Inspectors who check small machined parts on a digital profile projector see one outline at a time. For the next one they must open the chamber and turn the part by hand. They need a rotary positioner that stands in the measuring chamber, turns the part about a vertical axis to programmed angles, and is run from a control box on the desk, linked to the projector's PC.

The light crosses the chamber from left to right and should meet nothing but the part. Slender parts need a light, free-turning support above, for centres sold separately. One person lifts the unit in and out without tools. An emergency stop must cut drive power without software.

The chamber is given, measured from the turning axis at floor level:
- Two lugs, 3 mm thick, gripped 59.5 mm left and 77 mm in front; the lower one's underside is at 13 mm, the upper one's top at 236 mm.
- Side stops 34 mm left and 121 mm in front, at heights of 41 and 208 mm.
- A front stop at 152 mm.

| Target | Value |
|---|---|
| Volume | 50 a year |
| Payload with fixture | 2 kg |
| Parts, across x high | 70 x 100 and 100 x 40 mm |
| Angle | endless, within 0.1° |
| Quarter turn | 1.5 s at most |
| Plate's centre to turning axis | 0.05 mm at most |
| Upper support's force | 8 to 30 N |
| Grip on each lug | 400 N |
| Chamber room, wide x deep x high, without cables | 150 x 320 x 280 mm |
| Control box width | 310 mm at most |
| Mass, both units | 8 kg at most |
| Supply and link | 220 V, 50 W, USB 2.0 |
| Environment | indoors, IP20 |
| Cost to make | 1,800 euros |

The maker is a small instrument firm with its own machine shop and electronics bench. It buys from foundries, moulders, printers, sheet-metal shops, extruders and component distributors.

# The design

**1. What the part asks of the axis**

A 2 kg load whose centre lies 50 mm off the axis tilts the plate with 2 x 9.81 x 0.05 = 1.0 N m. As a 100 mm disc at that offset it has 0.0025 + 2 x 0.05² = 0.0075 kg m² of inertia, and the plate adds 0.0011. Reaching 90°/s in 0.2 s takes 0.0086 x 1.57 / 0.2 = 0.07 N m. A quarter turn then lasts 1.2 s. Torque is easy; fine steps and a true axis are the hard part.

**2. A frame that leaves the light alone**

A bare turntable has no upper support and nothing near the upper lug. A portal needs a second post, in the light or in the operator's way. I choose a C-frame: a lower housing, a column behind the part, and a head. The column's face is 62 mm behind the axis, 2 mm clear of the 120 mm plate. Between plate and upper flange 120 mm stay free.

Cut from one block, the frame would be 232 mm high, with two bores facing each other across 186 mm. A casting needs a pattern and still has to be machined. At 50 a year, three milled 6061 pieces win. At each joint one dowel stands in a hole and one in a slot, so both go in whatever their spacing scatters.

**3. Steps finer than a tenth of a degree**

A 1.8° stepper with sixteen microsteps moves 0.11° a step, too coarse for direct drive. A torque motor with a fine encoder would do, but strains the cost target. A toothed belt from 14 to 56 teeth gives 4:1 and 0.028°, without a worm gear's backlash.

The NEMA 17 motor gives 0.38 N m at the driver's current: 1.5 N m at the plate, or 1.4 after losses. The belt then pulls 1.4 / 0.0267 = 52 N of the 80 N that it bears. Under the plate, the 40 mm motor would raise the work; it stands in the column instead, shaft down, 87.7 mm behind the axis. Slots give 2 mm of travel for tensioning.

**4. One bearing in a thin arm**

The belt's two spans, at about 27 N each, act 13 mm from the bearing's middle and add 0.7 N m of tilt, 1.7 N m in all. One crossed roller bearing, 20 x 36 x 8 mm, bears 3.1 kN x 13.85 mm = 43 N m. Two spaced ball bearings would need more height.

A turned cartridge presses the split outer ring against the arm with eight M3 screws, about 5 kN together. It stands on the ring alone, with 0.2 mm open under its shoulder, so no shim is needed.

**5. A plate that returns to centre**

Between spindle and plate lies an exchangeable collar. Its pilots, 9.99 and 19.99 mm to h6, enter bores of 10 and 20 mm to H6. Their greatest plays, 0.028 and 0.036 mm, shift the plate by half of each: 0.032 mm in all. A dowel in radial slots sets only the angle and leaves centring to the pilots. The plate has eighteen M4 holes for fixtures.

**6. Knowing the angle after a stop**

A magnet in the spindle's tail turns over a 12-bit chip, which reads absolute angle in steps of 0.09°. That restores home and shows a jumped tooth (6.4°). There is no brake: the axis is vertical, so gravity does not turn it.

**7. A light hand from above**

The head takes the same bearing and cartridge. A 12 mm brass quill slides 6 mm in a free-turning spindle. Its spring, at 1.9 N/mm, is compressed by 6 to 12 mm and gives 11 to 23 N.

**8. Gripping the lugs without bending the frame**

Two rails reach forward from the arms, each with an angle bracket and a bought toggle clamp. Were the rails to carry the grip, 400 N would act 129 mm ahead of their front screws: 52 N m on the frame. So each bracket's shelf runs on under the clamp's pad and the lug is pinched between them. The force closes in the bracket. End plates and rubber-tipped studs meet the chamber's stops.

**9. Cables and desk box**

No cable turns with the plate. A small board in the column joins the motor's and encoder's leads to two 6 mm cables. From the head they would fall to the right of the part, across the light. So they leave through an outlet on the column's right side, which looks down: they drop 78 to 98 mm behind the axis, in the shadow that the column casts from 62 to 112 mm. Their way out takes 22 x 23 mm from a 7 mm wall. No wire shares the belt's room.

The box uses a catalogue instrument case, 226 mm wide, with its tilt handle. Tooling our own frames for 50 a year would break the cost target. Only the sheets are cut to suit. Inside are a 24 V, 50 W supply, a bought stepper driver and our controller. One contact of the stop button itself breaks the driver's supply; only the start button restores it.

**Making**
- Housing, column, head, cable outlet: milled 6061, anodised.
- Cartridges, collar, plate: turned 6061. Spindles: turned 303, with ground journals.
- Rails and brackets: sawn from flat bar and angle, then milled.
- Covers, shims, panels, chassis, lid: laser-cut 5052; only the lid is folded.
- Bought: bearings, motor, pulleys, belt, clamps, case, supply, driver, switches, connectors.

**Assembly and service**
1. Fit spindle, bearing and cartridge to the housing and set the motor on it; then add belt, large pulley and encoder board from below.
2. Screw the cable outlet to the column, lower the column over the motor, screw it from below and close the sole.
3. Fit collar and plate while the space above is open; check the plate with a dial gauge.
4. Build the head with its tailstock, dowel it on, plug in the leads and close the covers.
5. Add side plate, shims and rails with their clamps.
6. Fill the box, slide in its lid and fit the handle. Two screws release the lid for service.

**Check against the brief**
- Volume: met; no piece of ours needs a mould or die of its own.
- Payload: met, 1.7 N m of tilt against 43.
- Part sizes: met for parts standing on the plate, with 120 mm free against 100 and 62 mm to the column against a radius of 50. Between centres, a 100 mm part leaves 20 mm for the centre and the lower fixture; to be tested. If they need more, the collar must be lower.
- Clear light: met by the layout. The frame is clear, and the cables drop 78 to 98 mm behind the axis, within the column's 62 to 112 mm; they go on to the rear along the floor, below the plate. The opened column's stiffness and the outline of a 100 mm high part are to be tested.
- Angle: endless turning met; 0.1° to be tested. Commands are fine enough, but home is read only in 0.09° steps. It has to be set where the reading changes, and the errors of motor and belt added up.
- Quarter turn: 1.2 s of motion by calculation, which leaves 0.3 s for settling; to be tested.
- Centring: to be tested; 0.032 mm from the pilots' play and up to 0.010 mm from the journal's play in its bearing, plus turning errors. These and the bearing's run-out have only 0.008 mm left, too little for three turned pieces: the pilots must fit closer before release.
- Upper force: met, 11 to 23 N. Free turning isn't shown; the clamped bearing's drag is to be measured against what a slender part can turn.
- Grip: the clamps are rated at 400 N, but what they press with on a lug is still to be measured. The shelf sees about 120 MPa under the pad by estimate; its stress at the clamp's front screws, which pull harder than the pad presses, must be worked out. It and the clamp's screws are to be tested.
- Chamber room: met, 129 x 280 x 246 mm over plate, brackets, grips, end plates and rear screws.
- Box width: met, 275 mm over the handle's hubs.
- Mass: estimated at 3.5 kg plus 3 kg; to be weighed.
- Lifting in and out: needs no tools, since two hand clamps hold the unit; handling to be tested.
- Supply and link: provided; power draw to be tested.
- Emergency stop: provided in hardware; to be tested.
- IP20: to be tested; the vents are 2.5 mm wide.
- Cost: not costed; parts and hours have yet to be priced against the 1,800 euros. The catalogue case, stock motor and untooled pieces serve it.
- Tight spot: the motor's screws enter 4 mm of their 4.5 mm blind holes, so their length must not change.

design.py (build123d, millimetres) builds the pieces and their assembly, and ends with product, the parts list, where each made piece names the folder of its shop programs. Its other words: bodies: what moves as one, the first standing still; joins: how the copies of a body hold; joints: a tree, each at 0 in the pose drawn; stops: copies that meet at the end of a range; loops: pins that close a linkage; couples: gears, screws, belts and cables; springs: their two ends; cables: drawn only; order: each copy with the way it comes from, and how far; show: about six seconds of the product at work; part_of: the larger machine; in_place: wound, tied or threaded where it sits; carries: the load of its use; yearly: how many are made in a year; spec: the ratings, loads, sizes and flows of such a product; drives: what moves each axis; tools: tool points with their payload; tolerances: datums, sizes and fits that matter, by piece. Part 1 of 4:

FILE: design.py
"""Rotary part positioner for a digital profile projector, with its control box."""

import math
from functools import cache

from build123d import *


# ---- Fasteners and holes
PITCH = {2.5: 0.45, 3: 0.5, 4: 0.7, 5: 0.8, 6: 1.0}
TAP_DRILL = {2.5: 2.05, 3: 2.5, 4: 3.3, 5: 4.2, 6: 5.0}
CLEARANCE = {2.5: 2.9, 3: 3.4, 4: 4.5, 5: 5.5}
COUNTERBORE = {3: 6, 5: 9}
COUNTERSINK = {3: 6.72, 4: 8.96}  # ISO 10642
CAP_HEAD = {2.5: (4.5, 2.5, 2), 3: (5.5, 3, 2.5), 4: (7, 4, 3), 5: (8.5, 5, 4)}  # ISO 4762: across, high, key
BUTTON_HEAD = {3: (5.7, 1.65), 4: (7.6, 2.2)}  # ISO 7380: across, high
LOW_HEAD_KEY = {3: 2, 4: 2.5}
NUT_AF, NUT_H = 7, 3.2  # ISO 4032 M4
INSERT_NUT = {3: (5.5, 2.4, 4), 4: (NUT_AF, NUT_H, 5)}  # ISO 10511: across flats, the hexagon's height, high
DOWEL_D, DOWEL_L, DOWEL_LEAD, DOWEL_GRIP = 3, 10, 0.3, 0.02  # ISO 2338, tight in column, collar and rails
DOWEL_SLOT_W, DOWEL_FLOAT = DOWEL_D + 0.02, 0.5  # the second dowel of a pair stands in a slot, free by so much each way along their line
EDGE, MOUTH_EDGE = 0.5, 0.3  # lead-ins and broken edges; the mouths of holes that a hand meets
SCREWS = {  # standard, thread, length
    "Cartridge screw": ("ISO7380", 3, 8), "Pulley screw": ("ISO4762", 3, 16), "Sensor screw": ("ISO7380", 3, 8),
    "Motor screw": ("ISO7380", 3, 8), "Cable clamp screw": ("ISO7380", 3, 8), "Column screw": ("ISO4762", 5, 25),
    "Plate screw": ("ISO4762", 5, 30), "Bottom cover screw": ("ISO10642", 3, 10), "Top cover screw": ("ISO10642", 3, 8),
    "Column cover screw": ("ISO7380", 3, 8), "Side plate screw": ("ISO10642", 4, 10), "Rail screw": ("ISO4762", 5, 20),
    "End screw": ("ISO10642", 3, 10), "Bracket screw": ("ISO7380", 4, 10), "Clamp screw": ("ISO4762", 2.5, 5), "Outlet screw": ("ISO4762", 3, 16),
    "Junction screw": ("ISO4762", 3, 6), "Front panel screw": ("ISO7380", 3, 6), "Rear panel screw": ("ISO7380", 3, 8),
    "Chassis screw": ("ISO7380", 3, 6), "Supply screw": ("ISO7380", 3, 4), "Driver screw": ("ISO7380", 3, 10),
    "Standoff screw": ("ISO7380", 3, 6), "Board screw": ("ISO7380", 3, 6), "Inlet screw": ("ISO10642", 3, 10),
    "Foot screw": ("ISO7380", 4, 10), "Pivot screw": ("ISO10642", 4, 10), "Bar screw": ("ISO4762", 5, 20),
    "Lid screw": ("ISO7380", 3, 10), "Mains clip screw": ("ISO7380", 4, 8),
}

# ---- C-frame: lower housing, column and head. A1 is the z axis.
ARM_W, ARM_T, ARM_BACK = 66, 23, 112  # housing and head share one outline
BOTTOM_COVER_T, TOP_COVER_T, COVER_T, COVER_INSET, SOLE_CHAMFER = 4, 2.5, 2, 0.5, 1.5
COLUMN_H, COLUMN_FRONT, COLUMN_LEFT = 186, 62, -44
COLUMN_BACK = ARM_BACK - COVER_T
COLUMN_Z = BOTTOM_COVER_T + ARM_T
HEAD_Z = COLUMN_Z + COLUMN_H
WALL_X = 27  # the screws in the side walls of housing and head
both_sides = lambda x, *ys: [(side * x, y) for y in ys for side in (-1, 1)]
COLUMN_SCREWS, COLUMN_SCREW_SINK = both_sides(WALL_X, 68, 104), 6
COLUMN_DOWELS, DOWEL_DEPTH = both_sides(WALL_X, 75), 6
BOTTOM_COVER_SCREWS = both_sides(WALL_X, 32, 52, 96)
TOP_COVER_SCREWS = both_sides(WALL_X, 0, 80)
POCKET_W, POCKET_BACK, POCKET_R = 42, 108, 5.5  # the belt's room, and the head's
PULLEY_ROOM_D, ROOM_DEPTH = 59, 18
HEAD_ROOM_FRONT, HEAD_ROOM_DEPTH = 28, 20.5  # with its opening it only saves 0.2 kg
WINDOW_FRONT = 63.5  # the head's opening toward the column
CHANNEL_W, COLUMN_WALL = 44, 3  # the motor's room in the column
COLUMN_SIDE, COLUMN_END, COLUMN_POCKET_R = 7, 21, 9  # walls of the wide pocket
LEAD_SLOT_X, LEAD_SLOT_Y, LEAD_SLOT_H = -31, (80, 96), 22  # the column passes over the motor's grommet and all leads here
WELL_X, WELL_Y, WELL_R = (-30.5, -23), (81, 93), 3.5  # the encoder's plug and lead stand in this well, walled off from the belt
RAIL_REBATE_H = 9  # clears the lower rail
COLUMN_COVER_SCREWS = [(x, z) for x in (COLUMN_LEFT + 4, ARM_W / 2 - 4) for z in (30, 93, 156)]
SIDE_PLATE_T, SIDE_PLATE_FRONT = 4, 59
SIDE_PLATE_SCREWS = [(y, z) for y in (74, 98) for z in (45, 141)]

# ---- Spindle units below and above; z runs from the arm's inner face toward the work.
# One crossed roller bearing without play carries each: 43 N m of tilt, against 2 N m from payload and belt.
BEARING_D, BEARING_OD, BEARING_W, ROLLER_CIRCLE, ROLLER_D = 20, 36, 8, 27.7, 3
BOSS_D, CARTRIDGE_H = 55, 10.5
SPIGOT_D, SPIGOT_PLAY, RECESS_DEPTH, SEAT_LEAD = 41, 0.02, 2, 0.3  # both recesses are bored in the set-up that reams the column's dowels
LIP_D = 31  # the cartridge's lip presses the split outer ring against the recess' floor, with all the 5 kN of its eight screws (0.4 N m each)
SHOULDER_GAP = 0.2  # the cartridge never bottoms on the arm: a ring 0.1 under size, and 0.04 off the two depths, still leave 0.06 here and under the spigot
JOURNAL_PLAY, END_GAP = 0.01, 0.2  # the journal is 20 g6, and the inner ring is clamped from the side; journal and spigot end short of the rings' faces
BEARING_Z, SHOULDER_Z = -RECESS_DEPTH, BEARING_W - RECESS_DEPTH
polar = lambda d, count, start=0: [(d / 2 * math.cos(a), d / 2 * math.sin(a)) for a in (math.radians(start + 360 * k / count) for k in range(count))]
CARTRIDGE_SCREWS, CARTRIDGE_SCREW_SINK, CARTRIDGE_THREAD_L = polar(47, 8, 22.5), 2, 6.5
FLANGE_Z, FLANGE_T = CARTRIDGE_H + 0.5, 6  # the gap under the flange is the labyrinth
SHOULDER_D, NOSE_BORE, NOSE_BORE_L = 24, 10, 6  # 10 H6 takes the collar's pilot
RELIEF_D, RELIEF_W = 19.6, 0.8  # lets the grinding wheel run out at the shoulder
TAIL_Z, TAIL_D, TAIL_L = BEARING_Z + END_GAP, 8, 14.7  # centres the pulley and carries the encoder's magnet
MAGNET_D, MAGNET_T, GLUE_GAP = 6, 2.5, 0.05
PULLEY_SCREWS, PULLEY_THREAD_L = polar(14, 3, 180), 7.5  # they clamp the inner ring between hub and shoulder

# ---- Tailstock. A centre screws into the sprung quill, which gives way for loading and then presses on the part; collars of other heights suit the part's length.
LOCKNUT_THREAD, LOCKNUT_PITCH, LOCKNUT_D, LOCKNUT_FACE_D, LOCKNUT_H = 17, 1, 28, 24, 5  # DIN 981 KM3, tight on the inner ring
THREAD_LEAD, RUN_OUT_D, RUN_OUT_W, TAIL_END_Z = 0.75, 15.6, 1.5, -13
QUILL_D, QUILL_PLAY, QUILL_L, QUILL_STROKE, QUILL_BORE_L = 12, 0.03, 13, 6, 28
QUILL_NECK_D, QUILL_STEM_D, STEM_HOLE_D, STEM_END = 7, 5, 5.1, 2  # the neck ends the stroke, a clip on the stem keeps the quill in
CLIP_GROOVE_D, CLIP_GROOVE_W, CLIP_D, CLIP_T = 4, 0.8, 9, 0.7  # DIN 6799
SOCKET_D, SOCKET_L, SOCKET_THREAD_L = 6, 2.5, 8.5  # 6 H7 and M5 take the centre
KEY_L, KEY_Z = 8, (SHOULDER_Z + FLANGE_Z) / 2  # a dowel, pressed flush into the spindle's neck, keys the quill: 2 N m on the centre shear it with 57 MPa
KEYWAY_W, KEYWAY_DEPTH = DOWEL_D + 0.05, 2.2  # runs the whole length of the quill's body
QUILL_SPRING_OD, QUILL_SPRING_WIRE, QUILL_SPRING_COILS, QUILL_SPRING_FREE = 10.5, 0.9, 4, 21  # 11 to 23 N
QUILL_SPRING_FITTED = QUILL_BORE_L - QUILL_L
TOMMY_D, TOMMY_L, TOMMY_ANGLE = 3, 6, -30  # a hole in the flange's rim holds the spindle while its nut or a centre is tightened

# ---- Collar and fixture plate
COLLAR_H, COLLAR_PILOT_D, PILOT_L, PILOT_PLAY = 12, 20, 4, 0.01  # close pilots centre the plate and the large pulley
COLLAR_Z = FLANGE_Z + FLANGE_T
PLATE_D, PLATE_T = 120, 20
PLATE_Z = COLLAR_Z + COLLAR_H
PLATE_SCREWS, PLATE_SINK_D, PLATE_SINK = polar(45, 4), 10, 7.5
PLATE_DOWEL_ANGLE = 45  # the dowel stands in radial slots of spindle and plate, and leaves the centring to the pilots
PLATE_DOWEL, PLATE_DOWEL_L = polar(32, 1, PLATE_DOWEL_ANGLE), 20
FIXTURE_HOLES, FIXTURE_THREAD_L = polar(64, 6, 15) + polar(88, 6, 30) + polar(110, 6, 15), 10  # M4

# ---- Belt drive: round teeth of 3 mm pitch, 4 to 1
BELT_PITCH, BELT_W, BELT_TEETH, BELT_BACK, BELT_LAND = 3, 9, 95, 0.8, 0.38
BELT_TOOTH = [(0.35, 1.15), (0.65, 0.94), (0.88, 0.55), (1.1, 0)]  # half a tooth: along the belt, depth below the land
GROOVE_DEPTH, GROOVE_MOUTH, GROOVE_BOTTOM, GROOVE_R = 1.3, 2.6, 1.8, 0.7
BIG_TEETH, SMALL_TEETH, PULLEY_FACE, PULLEY_FLANGE_T = 56, 14, 10, 1
BIG_FLANGE_D, BIG_HUB_L, BIG_RECESS_D, PULLEY_WEB = 57, 4, 40, 9.5  # the flange lies under the belt
SMALL_HUB_D, SMALL_HUB_L, GRUB_L = 17, 5, 5  # the hub is set flush with the shaft's end
BIG_R, SMALL_R = (teeth * BELT_PITCH / (2 * math.pi) for teeth in (BIG_TEETH, SMALL_TEETH))
BELT_SPAN = (BELT_TEETH - (BIG_TEETH + SMALL_TEETH) / 2) * BELT_PITCH
MOTOR_Y = (BELT_SPAN + math.sqrt(BELT_SPAN**2 - 8 * (BIG_R - SMALL_R) ** 2)) / 4
BELT_SLOPE = math.asin((BIG_R - SMALL_R) / MOTOR_Y)
PLATE_ANGLE = 60 + (120 - math.degrees(BELT_SLOPE)) % (360 / BIG_TEETH) - 180 / BIG_TEETH
MOTOR_ANGLE = 180 - math.degrees(BELT_SLOPE) - math.degrees((BELT_PITCH / 2 - MOTOR_Y * math.cos(BELT_SLOPE) % BELT_PITCH) / SMALL_R)
BIG_PULLEY_L, SMALL_PULLEY_L = (PULLEY_FLANGE_T + PULLEY_FACE + hub for hub in (BIG_HUB_L, SMALL_HUB_L))
BELT_Z = COLUMN_Z + BEARING_Z - BIG_HUB_L - PULLEY_FACE / 2
MOTOR_S, MOTOR_L, MOTOR_CAPS, MOTOR_CORNER = 42.3, 40, (8, 9), 4.5  # NEMA 17
MOTOR_PILOT_D, MOTOR_SHAFT_D, MOTOR_SHAFT_L, MOTOR_FLAT = 22, 5, 20, 0.5
MOTOR_SCREWS, MOTOR_THREAD_L = both_sides(15.5, -15.5, 15.5), 4.5  # a screw may enter these blind holes by 4
GROMMET_W, GROMMET_H, GROMMET_RISE = 8, 5, 3  # the leads leave the rear cap here
MOTOR_Z = BELT_Z - PULLEY_FACE / 2 - SMALL_HUB_L + MOTOR_SHAFT_L  # its face lies in a recess, so that the belt runs 10 from it
MOTOR_PLAY, TENSION_TRAVEL = 0.3, 2  # the motor slides in slots until a plucked span sounds 200 Hz, which is 27 N

# ---- Absolute encoder: a chip under the magnet in the spindle's tail
ISLAND_W, ISLAND_L, ISLAND_Y, ISLAND_DEPTH = 18, 12, 39, 4  # stands between the belt's spans, and carries the board
ENCODER_W, ENCODER_FRONT, ENCODER_R, SEAT_MARGIN = 22, -9, 3, 0.5  # the chip lies on the A1 axis
EAR_Y, EAR_W, EAR_SPAN = 23, 8, 61  # two ears lie on dowels in the side walls, one in a hole and one in a slot
SENSOR_DOWELS, SENSOR_DOWEL_D, SENSOR_DOWEL_L, SENSOR_DOWEL_RISE = both_sides(27.5, EAR_Y), 2.5, 8, 3
SENSOR_HOLE_D, SENSOR_SLOT_L = SENSOR_DOWEL_D + 0.05, 3.2  # this play moves the chip 0.05 of the 0.25 that it may, and home 0.05 degree
ENCODER_NECK_X, ENCODER_NECK_Y, ENCODER_TAB_Y = 20, 58, 74  # the board runs on under the belt to a tab, which carries the plug and shuts the well
SENSOR_SCREWS = [*both_sides(5.5, ISLAND_Y), (-26, 78)]
ACCESS_D, ENCODER_LEAD_D = 5, 3.5  # lets a hexagon key through to the motor's screw; the lead's sheath

# ---- Rails and clamp brackets
RAIL_W, RAIL_H, RAIL_REBATE, RAIL_FRONT = 12, 30, 6, -149
RAIL_LIFT, RAIL_HOLE_Z, RAIL_PITCH = 1, 12, 45  # over the arm's underside; the row of holes
RAIL_CHAMFER = 1  # along the lower edge toward the plate
RAIL_ROW = [-128 + RAIL_PITCH * k for k in range(6)]
RAIL_HOLES, RAIL_SCREWS, RAIL_SCREW_SINK = RAIL_ROW[:4], RAIL_ROW[4:], 5.5
SHIM_T, SHIM_FRONT, SHIM_H = 2, 44, 20
SLEEVE_D, SLEEVE_BORE, SLEEVE_L, SLEEVE_PLAY, SLEEVE_SEAT = 8, 5.3, 7, 0.04, 3  # hollow dowels carry the clamp's force past the rail's screws
RAIL_X = -ARM_W / 2 - SHIM_T  # the face toward the plate
RAIL_ZS = (BOTTOM_COVER_T + RAIL_LIFT, HEAD_Z + RAIL_LIFT)
END_PLATE_W, END_PLATE_H, END_PLATE_T, END_PLATE_R, END_SCREW_X = 15, 34, 3, 1.5, -5.5
BRACKET_W, BRACKET_H, BRACKET_T, BRACKET_FRONT = 22, 35, 3, 18  # cut from an angle 35 x 25 x 3
BRACKET_BACK, LEG_H, TAB_W, TAB_R = 52, 17, 14, 3.5  # the shelf runs on under the clamp's pad, as its counter-jaw
BRACKET_Y, SHELF_DROP = RAIL_FRONT + 28, 7  # the shelf lies outward of the rail's middle
BRACKET_SCREW_YS, BRACKET_THREAD_L, BRACKET_DOWEL_YS, BRACKET_DOWEL_L = (-13, 25), 8.5, (3, 47), 8
SIDE_STOP_Z, SIDE_STOP_L = 28, 16  # over the shelf

# ---- Toggle clamps. x runs from the handle toward the spindle, z away from the shelf.
# Each pinches a lug of the projector's chamber between pad and shelf, so that its force closes in the bracket; end plates and side stops locate the module.
HOST_LUG_T, PAD_SQUEEZE = 3, 0.5
CLAMP_SCREWS = both_sides(4.5, -6.6, 6.6)
CLAMP_ARM_PIVOT, CLAMP_LEVER_PIN, CLAMP_LINK_PIVOT = (9.5, 8), (11, 18), (-9.5, 6)
CLAMP_PAST_CENTRE, CLAMP_FOLD = 5, 130  # at the knee of the toggle
CLAMP_BASE_W, CLAMP_BASE_T, CLAMP_PLATE_T, CLAMP_CHEEK_T, CLAMP_PLAY = 18.4, 2, 3, 1.2, 0.1
CLAMP_PIN_D, CLAMP_RIVET_D, CLAMP_BOSS_R, CLAMP_LINK_W, CLAMP_STOP_D, CLAMP_STOP_R = 3, 4.5, 3.2, 5.4, 2, 4.8
TANG_Z, TANG_T, GRIP_X, GRIP_L, GRIP_W, GRIP_T = 18, 1.6, -20, 25, 15, 4
CLAMP_SPINDLE_X, CLAMP_EYE, PAD_Z, PAD_D, PAD_L = 44, (12, 18), HOST_LUG_T - PAD_SQUEEZE, 6.5, 7

# ---- Cable outlet on the column's right side, and the junction board in the column
# The outlet's mouth, its front, looks down, so that the cables drop in the column's shadow and not across the light.
OUTLET_T, OUTLET_H, OUTLET_FRONT, OUTLET_L, OUTLET_DROP = 15, 27, 24, 40, 1
OUTLET_WALL, GRIP_WALL, OUTLET_ROOM_L = 2, 9, 22
OUTLET_SCREWS, OUTLET_SCREW_SINK = [(59.5, 5), (59.5, 18)], 4.5  # in the outlet's own x and y
BOOT_D, BOOT_COLLAR_D, BOOT_L, BOOT_ZS = 8, 11, 12, (5.5, 19.5)  # the cables' rubber sleeves
OUTLET_AT, CABLE_CREST = (100, 94), 28  # y, and z over the column's foot; a cable turns down so far over the mouth
OUTLET_SEAT = Pos(ARM_W / 2, *OUTLET_AT) * Plane.YZ.location * Rot(0, 0, 90)
BOOT_GROOVE_L, CABLE_CLAMP_T, BOOT_SQUEEZE = GRIP_WALL + 1.5, 2, 0.8  # a bar with one screw squeezes both sleeves into their grooves

CABLE_D = 6
BOARD_T, BOARD_HOLE_D = 1.6, 3.2
JUNCTION_W, JUNCTION_H, JUNCTION_Z, JUNCTION_HOLES = 46, 32, 93, both_sides(19, 0)
RIB_W, RIB_H = 7, 6  # across the column, under the board
PH, XH, VH = 2, 2.5, 3.96  # JST plug pitches
JUNCTION_PLUGS = {"J1": (6, 10, 4, XH), "J2": (6, -10, 4, XH), "J3": (-12, 10, 3, XH), "J4": (-12, -10, 3, XH)}  # pin 1, poles, pitch

# ---- Control box. Its origin is the middle of the rear face; the front lies toward -y.
# Sides, bezels and tilt handle are those of a catalogue instrument case; the sheets are cut to suit.
CASE_W, CASE_H, CASE_D, CASE_R = 226, 166, 245, 4
PAD, PAD_L_CORNER = 1, 16  # the bezels' corners stand proud
SLOT_PAD_H = 14  # so does the rear bezel where the sides' slots run out through it
FRONT_BEZEL_D, REAR_BEZEL_T, PANEL_T = 26, 6, 2
SIDE_L = CASE_D - FRONT_BEZEL_D - REAR_BEZEL_T - PANEL_T
SIDE_Y = -REAR_BEZEL_T - PANEL_T - SIDE_L / 2
WALL, WEB_INSET, CORNER_BLOCK, CORNER_BAND, LID_LIP = 2.2, 0.8, 11, 15, 5
LID_T, LID_PLAY, LID_DROP = 2, 0.3, 2.3
LID_W, LID_L = CASE_W - 2 * CORNER_BLOCK - 1.2, SIDE_L - 0.8
LID_TONGUE = 4  # lid and floor lie so deep in grooves of the front bezel
LID_BEND_R, LID_FLANGE, LID_SCREWS = 2, 17, both_sides(60, 69)  # the lid slides in last, over the rear bezel, and is screwed to it
SLOT_W, SLOT_INNER_W, SLOT_INNER_D = 5, 8.6, 4.1  # T-slot of size 5, 6.3 deep
SLOT_NUT_L, SLOT_NUT_W, SLOT_NUT_T, SLOT_NUT_END, SLOT_NUT_RIB = 11.5, 8, 3.7, 4, 0.8
LEDGE_Z, LEDGE_T, LEDGE_W = -64.5, 3.5, 23  # carries the chassis
RODS, ROD_L, ROD_GRIP = both_sides(107.5, -77.5, 77.5), 230, 9
OPENING_W, OPENING_H, OPENING_R, BEZEL_LIP, BEZEL_ROUND, BEZEL_BEVEL = 204, 151, 3.5, 8, 3, 2.5
REBATE_WIDE, REBATE_HIGH, REBATE_R, PANEL_PLAY = (221, 146), (207, 153.6), 3.5, 0.4
FRONT_PANEL_SCREWS, PANEL_THREAD_L = both_sides(106.5, -60, 0, 60), 4.8
REAR_OPENING_W, REAR_OPENING_Z, REAR_PANEL_W, REAR_PANEL_H, REAR_PANEL_CORNER = 194, (-74, 62), 212, 153, 11
REAR_PANEL_SCREWS = both_sides(101.5, -50, 50)
VENT_W, VENT_L, VENT_PITCH, VENT_COUNT, VENT_Y = 2.5, 24, 6, 29, 70
FOOT_D, FOOT_TIP_D, FOOT_H, FOOT_SEAT, FEET = 20, 17, 10, 2.8, both_sides(86, -82, 82)
STOP_AT, STOP_DISC_D, STOP_DISC_T, STOP_HEAD_D, STOP_RISE, STOP_TRAVEL, STOP_DEEP = (-68, -21), 52, 1, 28, 29, 4, 36
BUTTONS_AT = {"forward": (0, 22), "back": (0, -14), "abort": (68, -36), "start": (85, 36)}
BARREL_D, BUTTON_BEZEL_D, BUTTON_D, BUTTON_RISE, BUTTON_TRAVEL, BUTTON_DEEP = 16, 20, 13, 8, 2.5, 26
SMALL_LAMP, LARGE_LAMP = (10, 12), (12, 15)  # barrel, lens
LAMPS_AT = {"power": (-68, 40), "ready": (51, 40), "emergency": (-68, 15), "pass": (51, -2), "fail": (85, -2)}
LAMP_DEEP, LAMP_RIM, TAB_L, HOLE_PLAY, PANEL_NUT_T = 22, 1.5, 6, 0.2, 2.5

# ---- Handle. In a hub, z runs outward from the case's web.
PIVOT_Y, HANDLE_L, HANDLE_DROOP = -97, 201, 32
HANDLE_W = 275
WEB_X = CASE_W / 2 - WEB_INSET
HUB_D, HUB_H = 46, HANDLE_W / 2 - WEB_X
BASE_T, BASE_SPIGOT_D, BASE_H, HUB_PLAY = 4.5, 38, 13, 0.3
PIVOT_X, KEY_X = 8.5, (13.5, 22.5)  # screws and keys in the slot
PIVOT_SCREWS = both_sides(PIVOT_X, 0)
LOCK_BUTTON_D, HUB_RECESS_D = 26, 36
LOCK_TEETH, LOCK_TIP_D, LOCK_TOOTH_W, LOCK_T, LOCK_TRAVEL = 12, 31.5, 3.4, 7, 5
LOCK_Z = BASE_T + LOCK_TRAVEL
LOCK_PLAY, LOCK_TAPER = 0.05, 5  # a side, in the base; in the arm the spring seats the teeth on tapered flanks
HANDLE_SWING, LUG_D, LUG_H, LUG_ANGLE = 150, 43, 8, 20  # a lug keeps the handle off the cables
HUB_PIN_D, HUB_PIN_L, HUB_PIN_X, HUB_PIN_Z = 3, 20, 18.8, 9  # runs in a groove of the base, and holds the arm on against the spring
SPRING_OD, SPRING_WIRE, SPRING_COILS, SPRING_FITTED, SPRING_FREE = 8, 0.8, 6, 16, 21
BAR_L, BAR_W, BAR_H, BAR_R, BAR_WALL, BAR_PORT_D, BAR_THREAD_L = 240, 30, 27, 10, 1.6, 8, 13
HANDLE_ARM_T, BAR_SCREW_SINK, BAR_PEG_D, BAR_PEG_L = 15, 6, 8.2, 6
TREAD_L, TREAD_T, TREAD_ANGLE, TREAD_X = 50, 1, 50, 90  # rubber under the bar keeps the box from skating

# ---- Inside the box and on its back
CHASSIS_W, CHASSIS_L, CHASSIS_T, CHASSIS_SCREWS = 216, 209, 2, both_sides(93.5, -80, 80)
CHASSIS_Z = LEDGE_Z + CHASSIS_T
SUPPLY_AT, SUPPLY_L, SUPPLY_W, SUPPLY_H, SUPPLY_STEP, SUPPLY_PITCH = (-55, -140), 99, 82, 30, 17, 9.5
SUPPLY_HOLES, SUPPLY_SCREW_IN = both_sides(37, -31, 31), 2  # a screw that went deeper could touch live parts
DRIVER_AT, DRIVER_L, DRIVER_W, DRIVER_H, DRIVER_FOOT_T, DRIVER_HOLES = (45, -150), 86, 55, 20, 3, both_sides(39.5, 0)
DRIVER_TERMINALS = [-28 + 5 * k for k in range(6)] + [12 + 5 * k for k in range(4)]  # V+ V- A+ A- B+ B-, then 5 V, step, direction, enable
CONTROLLER_AT, CONTROLLER_W, CONTROLLER_L, CONTROLLER_HOLES, STANDOFF_L = (38, -48), 100, 90, both_sides(45, -34, 34), 10
CONTROLLER_Z = CHASSIS_Z + STANDOFF_L
CONTROLLER_PLUGS = {"J1": (-44, 16, 2, VH), "J2": (-44, -23, 2, VH), "J3": (-34, -39, 4, XH), "J4": (-18, -39, 10, XH),
                    "J5": (14, -39, 8, XH), "J6": (35, -22, 4, XH), "J7": (36, 22, 3, XH)}
USB_X, USB_CUT = 18, (13, 12)  # USB type B, on the board
INLET_AT, INLET_CUT, INLET_HOLES, INLET_T, INLET_DEEP = (-60, 15), (27.5, 47.5), both_sides(20, 0), 3, 24  # IEC 60320 C14
SOCKETS_AT, SOCKET_FRONT, SOCKET_BACK, SOCKET_BORE, SOCKET_PIN_CIRCLE, PLUG_L = {4: (-10, 0), 3: (22, 0)}, 11.5, 12, 13.2, 7.6, 39  # GX16, by their pins
STUD_D, STUD_L, RING_D, RING_T, RING_L = 4, 10, 8, 0.75, 17  # self-clinching steel earth studs, flush in their sheets, and their ring terminals
STUD_WASHER_D, STUD_WASHER_T = 9, 0.5  # DIN 137
STUD_SEAT_D, STUD_SEAT_T = 8, 1  # DIN 6798: its teeth bite through the oxide, and keep the rings off the aluminium
CHASSIS_STUDS = [(-84 + 18 * k, -24) for k in range(4)]  # the outer two lie beside the inlet, and are reached from above
FRONT_STUD_AT, REAR_STUD_AT, FLOOR_STUD_AT = (STOP_AT[0], STOP_AT[1] - 20), (-60, 52), (-30, -70)  # the stop's disc covers the first
CORD_D, CORD_AT, CORD_POST_L = 6, (-55, -77), 15  # L and N run in one sheath, which a P-clip holds before the supply's terminals
P_CLIP_W, P_CLIP_T, P_CLIP_REACH, P_CLIP_HOLE = 10, 1.2, 11, 4.4
AIR_WAYS, AIR_WAY_L, AIR_WAY_W = [(-50, -82), (50, -88), (50, 64), (-55, 62)], 70, 24

# ---- The box stands on its rear feet and the handle's bar.
BOX_AT, BOX_YAW = (-403, 93), -3
FLOOR_Z = -CASE_H / 2 + LID_DROP
HEEL = Vector(0, SIDE_Y + FEET[-1][1] + FOOT_TIP_D / 2, FLOOR_Z - FOOT_H)
TOE = (Pos(0, PIVOT_Y, 0) * Rot(HANDLE_DROOP, 0, 0) * Pos(0, -HANDLE_L - BAR_W / 2 + BAR_R, -BAR_H / 2 + BAR_R)).position - HEEL
BOX_TILT = math.degrees(math.atan2(-TOE.Z, -TOE.Y) + math.asin((BAR_R + TREAD_T) / TOE.length))
BOX = Pos(*BOX_AT) * Rot(0, 0, BOX_YAW) * Rot(-BOX_TILT, 0, 0) * Pos(-HEEL)

# ---- The two cables, from the column to the box: middle of the pair, the way from one to the other, half their distance
LOOM = [((42.5, 88, 103), (1, 1.2, 0), 4.5), ((44.5, 88, 74), (1, 0.3, 0), 3), ((45.5, 88, 38), (1, 0, 0), 3.3), ((46, 92.5, 21), (1, 0, 0), 3.5),
        ((46, 104.5, 9), (1, 0.1, 0), 3.5), ((43.5, 121, 4.8), (1, 0.4, 0), 3.4), ((24, 148, 4.8), (1, 0.8, 0), 3.3),
        ((-10, 185, 6), (1, 0.7, 0), 3.2), ((-58, 250, 14), (0.6, 1, 0.2), 3.2), ((-118, 269, 22), (0, 1, 0.6), 3.6), ((-181, 238, 12), (-0.5, 1, 0), 3.2),
        ((-214, 218, 8), (-0.4, 1, 0.3), 3.3), ((-266, 200, 9), (-0.3, 1, 0.3), 3), ((-314, 184, 12), (0, 1, 0.4), 3.6)]
TIES_AT = (1, 12)
TIE_W, TIE_T = 2.5, 1

UP, DOWN = (Align.CENTER, Align.CENTER, Align.MIN), (Align.CENTER, Align.CENTER, Align.MAX)


# ======== Features

def top(z):
    return Plane.XY.offset(z)


def underside(z):
    """A face that looks down; its y runs the other way."""
    return Plane((0, 0, z), (1, 0, 0), (0, 0, -1))


def flipped(points):
    return [(x, -y) for x, y in points]


def drilled(face, points, d, depth, lead_in=0):
    with Locations(face), Locations(*points):
        Cylinder(d / 2, depth, align=DOWN, mode=Mode.SUBTRACT)
        if lead_in:
            Cone(d / 2, d / 2 + lead_in, lead_in, align=DOWN, mode=Mode.SUBTRACT)


def tapped(face, points, size, depth, through=False, lead_in=0):
    drilled(face, points, size, depth, lead_in)
    if not through:
        drilled(face, points, TAP_DRILL[size], depth + 3 * PITCH[size])


def counterbored(face, points, size, sink, depth):
    drilled(face, points, CLEARANCE[size], depth)
    drilled(face, points, COUNTERBORE[size], sink)


def countersunk(face, points, size, depth):
    drilled(face, points, CLEARANCE[size], depth, (COUNTERSINK[size] - CLEARANCE[size]) / 2)


def dowel_slot(face, point, depth, angle=0):
    for width, deep, taper in ((DOWEL_SLOT_W, depth, 0), (DOWEL_SLOT_W + 2 * DOWEL_LEAD, DOWEL_LEAD, 45)):
        with BuildSketch(face) as opening:
            with Locations(point):
                SlotCenterToCenter(2 * DOWEL_FLOAT, width, rotation=angle)
        extrude(opening.sketch, -deep, taper=taper, mode=Mode.SUBTRACT)


def dowel_seats(face, points, depth):
    """For two dowels along the face's x: a reamed hole places the piece, and a slot keeps it from turning."""
    hole, slot = points
    drilled(face, [hole], DOWEL_D, depth, DOWEL_LEAD)
    dowel_slot(face, slot, depth)


def slab(x0, x1, y0, y1, radius=0, mode=Mode.ADD):
    with Locations(((x0 + x1) / 2, (y0 + y1) / 2)):
        RectangleRounded(x1 - x0, y1 - y0, radius, mode=mode) if radius else Rectangle(x1 - x0, y1 - y0, mode=mode)


def block(x0, x1, y0, y1, z0, z1, mode=Mode.ADD):
    with Locations(((x0 + x1) / 2, (y0 + y1) / 2, z0)):
        Box(x1 - x0, y1 - y0, z1 - z0, align=UP, mode=mode)


def round_bar(d, z0, z1, at=((0, 0),), mode=Mode.ADD):
    with Locations(*[(x, y, z0) for x, y in at]):
        Cylinder(d / 2, z1 - z0, align=UP, mode=mode)


def across(d, at, half, mode=Mode.ADD):
    """Pins or holes along y, at (x, z)."""
    with Locations(Plane.XZ), Locations(*at):
        Cylinder(d / 2, 2 * half, mode=mode)


def hexagon(across_flats, z0, z1, mode=Mode.ADD):
    with BuildSketch(top(z0)) as flats:
        RegularPolygon(across_flats / 2, 6, major_radius=False)
    extrude(flats.sketch, z1 - z0, mode=mode)


def half_section(points):
    """The half section of a turned piece, from (diameter, z)."""
    with BuildSketch(Plane.XZ) as section:
        Polygon(*[(d / 2, z) for d, z in points], align=None)
    return section.sketch


# ======== The module's pieces

def arm_outline(inset=0):
    with BuildSketch() as outline:
        Circle(ARM_W / 2 - inset)
        slab(-ARM_W / 2 + inset, ARM_W / 2 - inset, 0, ARM_BACK - inset)
    return outline.sketch


def belt_room():
    """Round the large pulley, narrowing with the belt's spans."""
    radius = PULLEY_ROOM_D / 2
    x, y = radius * math.cos(BELT_SLOPE), radius * math.sin(BELT_SLOPE)
    narrow = y + (x - POCKET_W / 2) / math.tan(BELT_SLOPE)
    with BuildSketch() as room:
        with BuildLine():
            ThreePointArc((-x, y), (0, -radius), (x, y))
            Polyline((x, y), (POCKET_W / 2, narrow), (POCKET_W / 2, POCKET_BACK), (-POCKET_W / 2, POCKET_BACK), (-POCKET_W / 2, narrow), (-x, y))
        make_face()
        fillet(room.vertices().group_by(Axis.Y)[-1], POCKET_R)
    return room.sketch


def island():
    with BuildSketch() as outline:
        with Locations((0, ISLAND_Y)):
            RectangleRounded(ISLAND_W, ISLAND_L, 2)
    return outline.sketch


def pocket_from(front):
    with BuildSketch() as pocket:
        slab(-POCKET_W / 2, POCKET_W / 2, front, POCKET_BACK, POCKET_R)
    return pocket.sketch


def motor_recess():
    with BuildSketch() as recess:
        with Locations((0, MOTOR_Y)):
            RectangleRounded(MOTOR_S + 2 * MOTOR_PLAY, MOTOR_S + 2 * MOTOR_PLAY + TENSION_TRAVEL, POCKET_R)
    return recess.sketch


def motor_slots(points, width):
    with BuildSketch() as slots:
        with Locations((0, MOTOR_Y)), Locations(*points):
            SlotCenterToCenter(TENSION_TRAVEL, width, rotation=90)
    return slots.sketch


def lead_way(x0, x1, ys, radius=WELL_R):
    with BuildSketch() as opening:
        slab(x0, x1, *ys, radius)
    return opening.sketch


def well(more=0):
    return lead_way(WELL_X[0] - more, WELL_X[1] + more, (WELL_Y[0] - more, WELL_Y[1] + more), WELL_R + more)


def encoder_seats():
    """For the board's ears and its tab, level with the island."""
    with BuildSketch() as seats:
        with Locations((0, EAR_Y)):
            RectangleRounded(EAR_SPAN + 2 * SEAT_MARGIN, EAR_W + 2 * SEAT_MARGIN, WELL_R)
        slab(WELL_X[0], -ENCODER_W / 2, ENCODER_TAB_Y - SEAT_MARGIN, WELL_Y[1], WELL_R)
    return seats.sketch


PILOT_SLOT_W = MOTOR_PILOT_D + MOTOR_PLAY
LEAD_SLOT = (LEAD_SLOT_X, -CHANNEL_W / 2 + 7, LEAD_SLOT_Y, 4.5)
LEFT_FACE = Plane((-ARM_W / 2, 0, 0), (0, -1, 0), (-1, 0, 0))
RAIL_TAPS = [(-y, RAIL_LIFT + RAIL_HOLE_Z) for y in RAIL_SCREWS]
SIDE_WALL = (ARM_W - POCKET_W) / 2


def rail_seats():
    tapped(LEFT_FACE, RAIL_TAPS, 5, SIDE_WALL, through=True)
    drilled(LEFT_FACE, RAIL_TAPS, SLEEVE_D, SLEEVE_SEAT, DOWEL_LEAD)


def cartridge_recess(face):
    drilled(face, [(0, 0)], SPIGOT_D, RECESS_DEPTH, SEAT_LEAD)
    drilled(face, [(0, 0)], LIP_D, ARM_T)


def make_lower_housing():
    with BuildPart() as housing:
        extrude(arm_outline(), ARM_T)
        chamfer(housing.edges().group_by(Axis.Z)[-1], EDGE)
        extrude(belt_room(), ROOM_DEPTH, dir=(0, 0, 1), mode=Mode.SUBTRACT)
        extrude(encoder_seats(), ISLAND_DEPTH, mode=Mode.SUBTRACT)
        extrude(top(ISLAND_DEPTH) * island(), ROOM_DEPTH - ISLAND_DEPTH)
        extrude(top(MOTOR_Z - BOTTOM_COVER_T) * motor_recess(), ARM_T, mode=Mode.SUBTRACT)
        for opening in (motor_slots([(0, 0)], PILOT_SLOT_W), motor_slots(MOTOR_SCREWS, CLEARANCE[3]), well()):
            extrude(opening, ARM_T, mode=Mode.SUBTRACT)
        loft([top(ARM_T - EDGE) * well(), top(ARM_T) * well(EDGE)], ruled=True, mode=Mode.SUBTRACT)
        cartridge_recess(top(ARM_T))
        dowel_seats(top(ARM_T), COLUMN_DOWELS, DOWEL_DEPTH)
        counterbored(underside(ROOM_DEPTH), CARTRIDGE_SCREWS, 3, CARTRIDGE_SCREW_SINK, ARM_T)
        counterbored(underside(0), flipped(COLUMN_SCREWS), 5, COLUMN_SCREW_SINK, ARM_T)
        tapped(underside(0), flipped(BOTTOM_COVER_SCREWS), 3, 7)
        tapped(underside(ISLAND_DEPTH), flipped(SENSOR_SCREWS), 3, 7.5)
        drilled(underside(ISLAND_DEPTH), flipped(SENSOR_DOWELS), SENSOR_DOWEL_D - DOWEL_GRIP, DOWEL_DEPTH, DOWEL_LEAD)
        rail_seats()
    return housing.part


def make_head():
    with BuildPart() as head:
        extrude(arm_outline(), ARM_T)
        chamfer(head.edges().group_by(Axis.Z)[0], EDGE)
        extrude(Pos(0, 0, ARM_T) * pocket_from(HEAD_ROOM_FRONT), -HEAD_ROOM_DEPTH, mode=Mode.SUBTRACT)
        extrude(pocket_from(WINDOW_FRONT), ARM_T, mode=Mode.SUBTRACT)
        cartridge_recess(underside(0))
        dowel_seats(underside(0), flipped(COLUMN_DOWELS), DOWEL_DEPTH)
        counterbored(top(ARM_T), CARTRIDGE_SCREWS, 3, ROOM_DEPTH + CARTRIDGE_SCREW_SINK, ARM_T)
        counterbored(top(ARM_T), COLUMN_SCREWS, 5, COLUMN_SCREW_SINK, ARM_T)
        tapped(top(ARM_T), TOP_COVER_SCREWS, 3, 7)
        rail_seats()
    return head.part


def make_bottom_cover():
    with BuildPart() as cover:
        extrude(arm_outline(COVER_INSET), BOTTOM_COVER_T)
        chamfer(cover.edges().group_by(Axis.Z)[0], SOLE_CHAMFER)
        countersunk(underside(0), flipped(BOTTOM_COVER_SCREWS), 3, BOTTOM_COVER_T)
    return cover.part


def make_top_cover():
    with BuildPart() as cover:
        extrude(arm_outline(), TOP_COVER_T)
        countersunk(top(TOP_COVER_T), TOP_COVER_SCREWS, 3, TOP_COVER_T)
    return cover.part


COLUMN_BAYS = [(COLUMN_END, JUNCTION_Z - RIB_W / 2), (JUNCTION_Z + RIB_W / 2, COLUMN_H - COLUMN_END)]


def column_pocket(low=COLUMN_END, high=COLUMN_H - COLUMN_END):
    with BuildSketch(Plane.XZ.offset(-COLUMN_BACK)) as pocket:
        slab(COLUMN_LEFT + COLUMN_SIDE, ARM_W / 2 - COLUMN_SIDE, low, high, COLUMN_POCKET_R)
    return pocket.sketch


def column_channel(end):
    """Opens the pocket to the housing at 0, or to the head at COLUMN_H."""
    reach = COLUMN_END + 2 * COLUMN_POCKET_R
    with BuildSketch(Plane.XZ.offset(-COLUMN_BACK)) as channel:
        slab(-CHANNEL_W / 2, CHANNEL_W / 2, end - reach, end + reach, COLUMN_POCKET_R)
    return channel.sketch


def rear_face(y):
    """A face that looks toward +y; its x runs the other way, its y runs up."""
    return Plane((0, y, 0), (-1, 0, 0), (0, 1, 0))


def from_behind(points):
    return [(-x, z) for x, z in points]


JUNCTION_TAPS = [(x, JUNCTION_Z + z) for x, z in JUNCTION_HOLES]
JUNCTION_Y = COLUMN_FRONT + COLUMN_WALL + RIB_H


def make_column():
    with BuildPart() as column:
        block(COLUMN_LEFT, ARM_W / 2, COLUMN_FRONT, COLUMN_BACK, 0, COLUMN_H)
        chamfer(column.edges().filter_by(Axis.Z).group_by(Axis.Y)[0], EDGE)
        extrude(column_pocket(), COLUMN_BACK - JUNCTION_Y, mode=Mode.SUBTRACT)
        for room in (*[column_pocket(*bay) for bay in COLUMN_BAYS], column_channel(0), column_channel(COLUMN_H)):
            extrude(room, COLUMN_BACK - COLUMN_FRONT - COLUMN_WALL, mode=Mode.SUBTRACT)
        extrude(lead_way(*LEAD_SLOT), LEAD_SLOT_H, mode=Mode.SUBTRACT)
        block(COLUMN_LEFT, -ARM_W / 2, COLUMN_FRONT, COLUMN_BACK, 0, RAIL_REBATE_H, Mode.SUBTRACT)
        for end, way in ((top(COLUMN_H), list), (underside(0), flipped)):
            tapped(end, way(COLUMN_SCREWS), 5, 10)
            drilled(end, way(COLUMN_DOWELS), DOWEL_D - DOWEL_GRIP, DOWEL_DEPTH, DOWEL_LEAD)
        tapped(rear_face(COLUMN_BACK), from_behind(COLUMN_COVER_SCREWS), 3, 7)
        tapped(rear_face(JUNCTION_Y), JUNCTION_TAPS, 3, 5.5)
        extrude(OUTLET_SEAT * outlet_room(), -COLUMN_SIDE, mode=Mode.SUBTRACT)  # the cables' way out
        tapped(OUTLET_SEAT, OUTLET_SCREWS, 3, COLUMN_SIDE, through=True)
        tapped(LEFT_FACE.offset(-COLUMN_LEFT - ARM_W / 2), from_behind(SIDE_PLATE_SCREWS), 4, COLUMN_SIDE, through=True)
    return column.part


def make_column_cover():
    with BuildPart() as cover:
        with BuildSketch():
            slab(COLUMN_LEFT, ARM_W / 2, 0, COLUMN_H)
            slab(COLUMN_LEFT, -ARM_W / 2, 0, RAIL_REBATE_H, mode=Mode.SUBTRACT)
        extrude(amount=COVER_T)
        drilled(top(COVER_T), COLUMN_COVER_SCREWS, CLEARANCE[3], COVER_T)
    return cover.part


def make_side_plate():
    with BuildPart() as plate:
        with BuildSketch():
            slab(SIDE_PLATE_FRONT, ARM_BACK, RAIL_REBATE_H, COLUMN_H, 1)
        extrude(amount=SIDE_PLATE_T)
        countersunk(underside(0), flipped(SIDE_PLATE_SCREWS), 4, SIDE_PLATE_T)
    return plate.part


SPIGOT = SPIGOT_D - SPIGOT_PLAY
CARTRIDGE_OUTSIDE = [(SPIGOT - 2 * SEAT_LEAD, TAIL_Z), (SPIGOT, TAIL_Z + SEAT_LEAD), (SPIGOT, SHOULDER_GAP), (BOSS_D - 2 * EDGE, SHOULDER_GAP), (BOSS_D, SHOULDER_GAP + EDGE),
                     (BOSS_D, CARTRIDGE_H - EDGE), (BOSS_D - 2 * EDGE, CARTRIDGE_H)]
CARTRIDGE_INSIDE = [(BEARING_OD + 2 * SEAT_LEAD, TAIL_Z), (BEARING_OD, TAIL_Z + SEAT_LEAD), (BEARING_OD, SHOULDER_Z), (LIP_D, SHOULDER_Z), (LIP_D, CARTRIDGE_H)]


def make_bearing_cartridge():
    """Its seat is 36 H7. The spigot centres it, and it stands on the bearing's outer ring alone."""
    with BuildPart() as cartridge:
        revolve(half_section(CARTRIDGE_OUTSIDE + CARTRIDGE_INSIDE[::-1]), Axis.Z)
        tapped(underside(SHOULDER_GAP), CARTRIDGE_SCREWS, 3, CARTRIDGE_THREAD_L)
    return cartridge.part


JOURNAL_D, MAGNET_Z, RUN_OUT_Z = BEARING_D - JOURNAL_PLAY, TAIL_Z - TAIL_L, BEARING_Z + EDGE
journal = lambda end, d=JOURNAL_D: [(d - 2 * SEAT_LEAD, end), (d, end + SEAT_LEAD), (d, SHOULDER_Z - RELIEF_W)]
SPINDLE_TAIL = [(TAIL_D - PILOT_PLAY - 2 * SEAT_LEAD, MAGNET_Z), (TAIL_D - PILOT_PLAY, MAGNET_Z + SEAT_LEAD), (TAIL_D - PILOT_PLAY, TAIL_Z)]
SPINDLE_RELIEF = [(RELIEF_D, SHOULDER_Z - RELIEF_W), (RELIEF_D, SHOULDER_Z)]
SPINDLE_FLANGE = [(SHOULDER_D, SHOULDER_Z), (SHOULDER_D, FLANGE_Z), (BOSS_D - 2 * EDGE, FLANGE_Z), (BOSS_D, FLANGE_Z + EDGE), (BOSS_D, COLLAR_Z - EDGE), (BOSS_D - 2 * EDGE, COLLAR_Z)]


def make_spindle():
    with BuildPart() as spindle:
        revolve(half_section([(0, MAGNET_Z), *SPINDLE_TAIL, *journal(TAIL_Z), *SPINDLE_RELIEF, *SPINDLE_FLANGE, (0, COLLAR_Z)]), Axis.Z)
        drilled(top(COLLAR_Z), [(0, 0)], NOSE_BORE, NOSE_BORE_L, EDGE)
        drilled(underside(MAGNET_Z), [(0, 0)], MAGNET_D + GLUE_GAP, MAGNET_T)
        tapped(top(COLLAR_Z), PLATE_SCREWS, 5, FLANGE_T, through=True)
        dowel_slot(top(COLLAR_Z), *PLATE_DOWEL, FLANGE_T, PLATE_DOWEL_ANGLE)
        tapped(underside(TAIL_Z), PULLEY_SCREWS, 3, PULLEY_THREAD_L)
    return spindle.part


TAIL_THREAD = [(LOCKNUT_THREAD - 2 * THREAD_LEAD, TAIL_END_Z), (LOCKNUT_THREAD, TAIL_END_Z + THREAD_LEAD), (LOCKNUT_THREAD, RUN_OUT_Z - RUN_OUT_W)]
KEY_SIDE = Rot(0, 0, 180 - TOMMY_ANGLE)
TOMMY = KEY_SIDE * Plane.YZ.offset(BOSS_D / 2).location * Pos(0, FLANGE_Z + FLANGE_T / 2)
KEY = KEY_SIDE * Plane.YZ.offset(SHOULDER_D / 2).location * Pos(0, KEY_Z)


def make_tail_spindle():
    """Its bore, 12 H7, guides the quill."""
    run_out = [(RUN_OUT_D, RUN_OUT_Z - RUN_OUT_W), (RUN_OUT_D, RUN_OUT_Z)]
    with BuildPart() as spindle:
        revolve(half_section([(0, TAIL_END_Z), *TAIL_THREAD, *run_out, *journal(RUN_OUT_Z), *SPINDLE_RELIEF, *SPINDLE_FLANGE, (0, COLLAR_Z)]), Axis.Z)
        drilled(top(COLLAR_Z), [(0, 0)], QUILL_D, QUILL_BORE_L, EDGE)
        drilled(top(COLLAR_Z), [(0, 0)], STEM_HOLE_D, COLLAR_Z - TAIL_END_Z)
        drilled(TOMMY, [(0, 0)], TOMMY_D, TOMMY_L)
        drilled(KEY, [(0, 0)], DOWEL_D - DOWEL_GRIP, KEY_L, DOWEL_LEAD)
    return spindle.part


QUILL_Z, QUILL_BODY, STEM_Z = COLLAR_Z - QUILL_L, QUILL_D - QUILL_PLAY, TAIL_END_Z - STEM_END
NECK_Z = COLLAR_Z - QUILL_BORE_L + QUILL_STROKE
QUILL_OUTSIDE = [(QUILL_STEM_D - 2 * SEAT_LEAD, STEM_Z), (QUILL_STEM_D, STEM_Z + SEAT_LEAD), (QUILL_STEM_D, NECK_Z), (QUILL_NECK_D, NECK_Z), (QUILL_NECK_D, QUILL_Z),
                 (QUILL_BODY - 2 * SEAT_LEAD, QUILL_Z), (QUILL_BODY, QUILL_Z + SEAT_LEAD), (QUILL_BODY, COLLAR_Z - SEAT_LEAD), (QUILL_BODY - 2 * SEAT_LEAD, COLLAR_Z)]

def make_quill():
    """At rest it is flush with the tail spindle's nose."""
    with BuildPart() as quill:
        revolve(half_section([(0, STEM_Z), *QUILL_OUTSIDE, (0, COLLAR_Z)]), Axis.Z)
        round_bar(QUILL_D, TAIL_END_Z - CLIP_T, TAIL_END_Z - CLIP_T + CLIP_GROOVE_W, mode=Mode.SUBTRACT)
        round_bar(CLIP_GROOVE_D, STEM_Z, NECK_Z)
        tapped(top(COLLAR_Z), [(0, 0)], 5, SOCKET_THREAD_L)
        drilled(top(COLLAR_Z), [(0, 0)], SOCKET_D, SOCKET_L, SEAT_LEAD)
        block(QUILL_D / 2 - KEYWAY_DEPTH, QUILL_D / 2, -KEYWAY_W / 2, KEYWAY_W / 2, QUILL_Z, COLLAR_Z, Mode.SUBTRACT)
    return quill.part


def make_quill_spring():
    with BuildPart() as spring:
        round_bar(QUILL_SPRING_OD, 0, QUILL_SPRING_FITTED)
        round_bar(QUILL_SPRING_OD - 2 * QUILL_SPRING_WIRE, 0, QUILL_SPRING_FITTED, mode=Mode.SUBTRACT)
    return spring.part


LOWER_PILOT, UPPER_PILOT = NOSE_BORE - PILOT_PLAY, COLLAR_PILOT_D - PILOT_PLAY
COLLAR_OUTSIDE = [(LOWER_PILOT - 2 * EDGE, -PILOT_L), (LOWER_PILOT, EDGE - PILOT_L), (LOWER_PILOT, 0), (BOSS_D - 2 * EDGE, 0), (BOSS_D, EDGE),
                  (BOSS_D, COLLAR_H - EDGE), (BOSS_D - 2 * EDGE, COLLAR_H), (UPPER_PILOT, COLLAR_H), (UPPER_PILOT, COLLAR_H + PILOT_L - EDGE),
                  (UPPER_PILOT - 2 * EDGE, COLLAR_H + PILOT_L)]


def make_collar():
    """The exchangeable spacer block between spindle and plate."""
    with BuildPart() as collar:
        revolve(half_section([(0, -PILOT_L), *COLLAR_OUTSIDE, (0, COLLAR_H + PILOT_L)]), Axis.Z)
        drilled(top(COLLAR_H), PLATE_SCREWS, CLEARANCE[5], COLLAR_H)
        drilled(top(COLLAR_H), PLATE_DOWEL, DOWEL_D - DOWEL_GRIP, COLLAR_H, DOWEL_LEAD)
    return collar.part


def make_fixture_plate():
    with BuildPart() as plate:
        round_bar(PLATE_D, 0, PLATE_T)
        chamfer(plate.edges().filter_by(GeomType.CIRCLE), EDGE)
        drilled(underside(0), [(0, 0)], COLLAR_PILOT_D, PILOT_L + 1, EDGE)
        dowel_slot(underside(0), *flipped(PLATE_DOWEL), DOWEL_DEPTH, -PLATE_DOWEL_ANGLE)
        drilled(top(PLATE_T), PLATE_SCREWS, CLEARANCE[5], PLATE_T)
        drilled(top(PLATE_T), PLATE_SCREWS, PLATE_SINK_D, PLATE_SINK, MOUTH_EDGE)
        tapped(top(PLATE_T), FIXTURE_HOLES, 4, FIXTURE_THREAD_L, lead_in=MOUTH_EDGE)
    return plate.part


def make_rail():
    """The origin lies at the lower edge of the face toward the plate, beside the A1 axis."""
    outer_face = Plane((-RAIL_W, 0, 0), (0, -1, 0), (-1, 0, 0))
    with BuildPart() as rail:
        block(-RAIL_W, 0, RAIL_FRONT, ARM_BACK, 0, RAIL_H)
        chamfer(rail.edges().filter_by(Axis.Y).group_by(Axis.Z)[0].sort_by(Axis.X)[-1], RAIL_CHAMFER)
        block(-RAIL_REBATE, 0, RAIL_FRONT, ARM_BACK, RAIL_H - RAIL_REBATE, RAIL_H, Mode.SUBTRACT)
        drilled(Plane.YZ, [(y, RAIL_HOLE_Z) for y in RAIL_HOLES], 6, RAIL_W, EDGE)  # tapped M6
        counterbored(outer_face, [(-y, RAIL_HOLE_Z) for y in RAIL_SCREWS], 5, RAIL_SCREW_SINK, RAIL_W)
        drilled(Plane.YZ, [(y, RAIL_HOLE_Z) for y in RAIL_SCREWS], SLEEVE_D, SLEEVE_SEAT, DOWEL_LEAD)
        tapped(outer_face, [(-BRACKET_Y - y, RAIL_H / 2) for y in BRACKET_SCREW_YS], 4, BRACKET_THREAD_L)
        drilled(outer_face, [(-BRACKET_Y - y, RAIL_H / 2) for y in BRACKET_DOWEL_YS], DOWEL_D - DOWEL_GRIP, DOWEL_DEPTH, DOWEL_LEAD)
        tapped(Plane.XZ.offset(-RAIL_FRONT), [(END_SCREW_X, RAIL_H / 2)], 3, 8)
    return rail.part


def make_rail_shim():
    with BuildPart() as shim:
        with BuildSketch():
            slab(SHIM_FRONT, ARM_BACK, -SHIM_H / 2, SHIM_H / 2, 1)
        extrude(amount=SHIM_T)
        drilled(top(SHIM_T), [(y, 0) for y in RAIL_SCREWS], SLEEVE_D + 0.4, SHIM_T)
    return shim.part


def make_rail_sleeve():
    with BuildPart() as sleeve:
        round_bar(SLEEVE_D - SLEEVE_PLAY, 0, SLEEVE_L)
        chamfer(sleeve.edges().filter_by(GeomType.CIRCLE), DOWEL_LEAD)
        drilled(top(SLEEVE_L), [(0, 0)], SLEEVE_BORE, SLEEVE_L)
    return sleeve.part


def make_end_plate():
    """Closes the rail's end."""
    with BuildPart() as plate:
        with BuildSketch():
            slab(-END_PLATE_W, 0, -END_PLATE_H / 2, END_PLATE_H / 2, END_PLATE_R)
        extrude(amount=END_PLATE_T)
        countersunk(top(END_PLATE_T), [(END_SCREW_X, 0)], 3, END_PLATE_T)
    return plate.part


CLAMP_X = (BRACKET_W + BRACKET_T) / 2
SHELF_HOLES = [(CLAMP_X + y, x) for x, y in CLAMP_SCREWS]
SIDE_STOP_HOLE, BRACKET_SIDES = [(0, BRACKET_T + SIDE_STOP_Z)], (-1, 1)


def leg_holes(ys, side):
    return [(side * y, BRACKET_T + SHELF_DROP) for y in ys]


def leg_notch(end):
    """Leaves a tab of the leg for the side stop."""
    with BuildSketch(Plane.YZ) as notch:
        slab(*sorted((end * TAB_W / 2, end * (TAB_W / 2 + BRACKET_BACK))), LEG_H, BRACKET_H + 2 * TAB_R, TAB_R)
    return notch.sketch


def make_clamp_bracket(side=BRACKET_SIDES[0]):
    """The origin lies in the angle's heel; the leg at x = 0 lies on the rail, and the shelf carries the clamp."""
    leg, (start, end) = Plane.YZ.offset(BRACKET_T), sorted((-side * BRACKET_FRONT, side * BRACKET_BACK))
    with BuildPart() as bracket:
        with BuildSketch(Plane.XZ.offset(-end)):
            slab(0, BRACKET_W, 0, BRACKET_T)
            slab(0, BRACKET_T, 0, BRACKET_H)
        extrude(amount=end - start)
        for toward_end in BRACKET_SIDES:
            extrude(leg_notch(toward_end), BRACKET_T, mode=Mode.SUBTRACT)
        tapped(underside(0), SHELF_HOLES, 2.5, BRACKET_T, through=True)
        drilled(leg, leg_holes(BRACKET_SCREW_YS, side), CLEARANCE[4], BRACKET_T)
        dowel_seats(LEFT_FACE.offset(-ARM_W / 2), leg_holes(BRACKET_DOWEL_YS, -side), BRACKET_T)
        tapped(leg, SIDE_STOP_HOLE, 4, BRACKET_T, through=True)
    return bracket.part


def make_upper_clamp_bracket():
    return make_clamp_bracket(BRACKET_SIDES[1])


def outlet_outline():
    """x runs up the column, y toward the front."""
    with BuildSketch() as outline:
        slab(OUTLET_FRONT, OUTLET_FRONT + OUTLET_L, -OUTLET_DROP, OUTLET_H - OUTLET_DROP)
        fillet(outline.vertices().group_by(Axis.X)[-1], 5)
    return outline.sketch


def outlet_room():
    with BuildSketch() as room:
        slab(OUTLET_FRONT + GRIP_WALL, OUTLET_FRONT + GRIP_WALL + OUTLET_ROOM_L, OUTLET_WALL - OUTLET_DROP, OUTLET_H - OUTLET_DROP - OUTLET_WALL, 3.5)
    return room.sketch


OUTLET_FACE = Plane((OUTLET_FRONT, 0, 0), (0, -1, 0), (-1, 0, 0))
CLAMP_SEAT_Z, CABLE_CLAMP_AT = (OUTLET_T - BOOT_D) / 2 + BOOT_SQUEEZE, (OUTLET_FRONT + GRIP_WALL / 2, sum(BOOT_ZS) / 2)


def boot_groove(z):
    """Open toward the column, so that a cable is laid in with its plug on."""
    with BuildSketch(OUTLET_FACE) as groove:
        with Locations((-z, 0)):
            SlotCenterToCenter(OUTLET_T, BOOT_D, rotation=90)
    return groove.sketch


def make_cable_outlet():
    with BuildPart() as outlet:
        extrude(outlet_outline(), OUTLET_T)
        chamfer(outlet.edges().group_by(Axis.Z)[-1], 2 * EDGE)
        extrude(outlet_room(), OUTLET_T - OUTLET_WALL, mode=Mode.SUBTRACT)
        counterbored(top(OUTLET_T), OUTLET_SCREWS, 3, OUTLET_SCREW_SINK, OUTLET_T)
        for z in BOOT_ZS:
            extrude(boot_groove(z), -BOOT_GROOVE_L, mode=Mode.SUBTRACT)
        block(OUTLET_FRONT, OUTLET_FRONT + GRIP_WALL, *BOOT_ZS, 0, CLAMP_SEAT_Z, Mode.SUBTRACT)
        tapped(underside(CLAMP_SEAT_Z), flipped([CABLE_CLAMP_AT]), 3, 7)
    return outlet.part


def make_cable_clamp():
    with BuildPart() as bar:
        with BuildSketch():
            RectangleRounded(GRIP_WALL, BOOT_ZS[1] - BOOT_ZS[0] + BOOT_D - 0.6, 1)
        extrude(amount=CABLE_CLAMP_T)
        drilled(top(CABLE_CLAMP_T), [(0, 0)], CLEARANCE[3], CABLE_CLAMP_T)
    return bar.part


def bare_board(width, length, holes):
    with BuildPart() as board:
        Box(width, length, BOARD_T, align=UP)
        drilled(top(BOARD_T), holes, BOARD_HOLE_D, BOARD_T)
    return board.part


def make_junction_board():
    return bare_board(JUNCTION_W, JUNCTION_H, JUNCTION_HOLES)


ENCODER_PLUGS = {"J1": (sum(WELL_X) / 2 - PH / 4, sum(WELL_Y) / 2 - PH, 3, PH)}  # its poles run along y, and its housing stands in the middle of the well
ACCESS_HOLE = (MOTOR_SCREWS[0][0], MOTOR_Y + MOTOR_SCREWS[0][1])
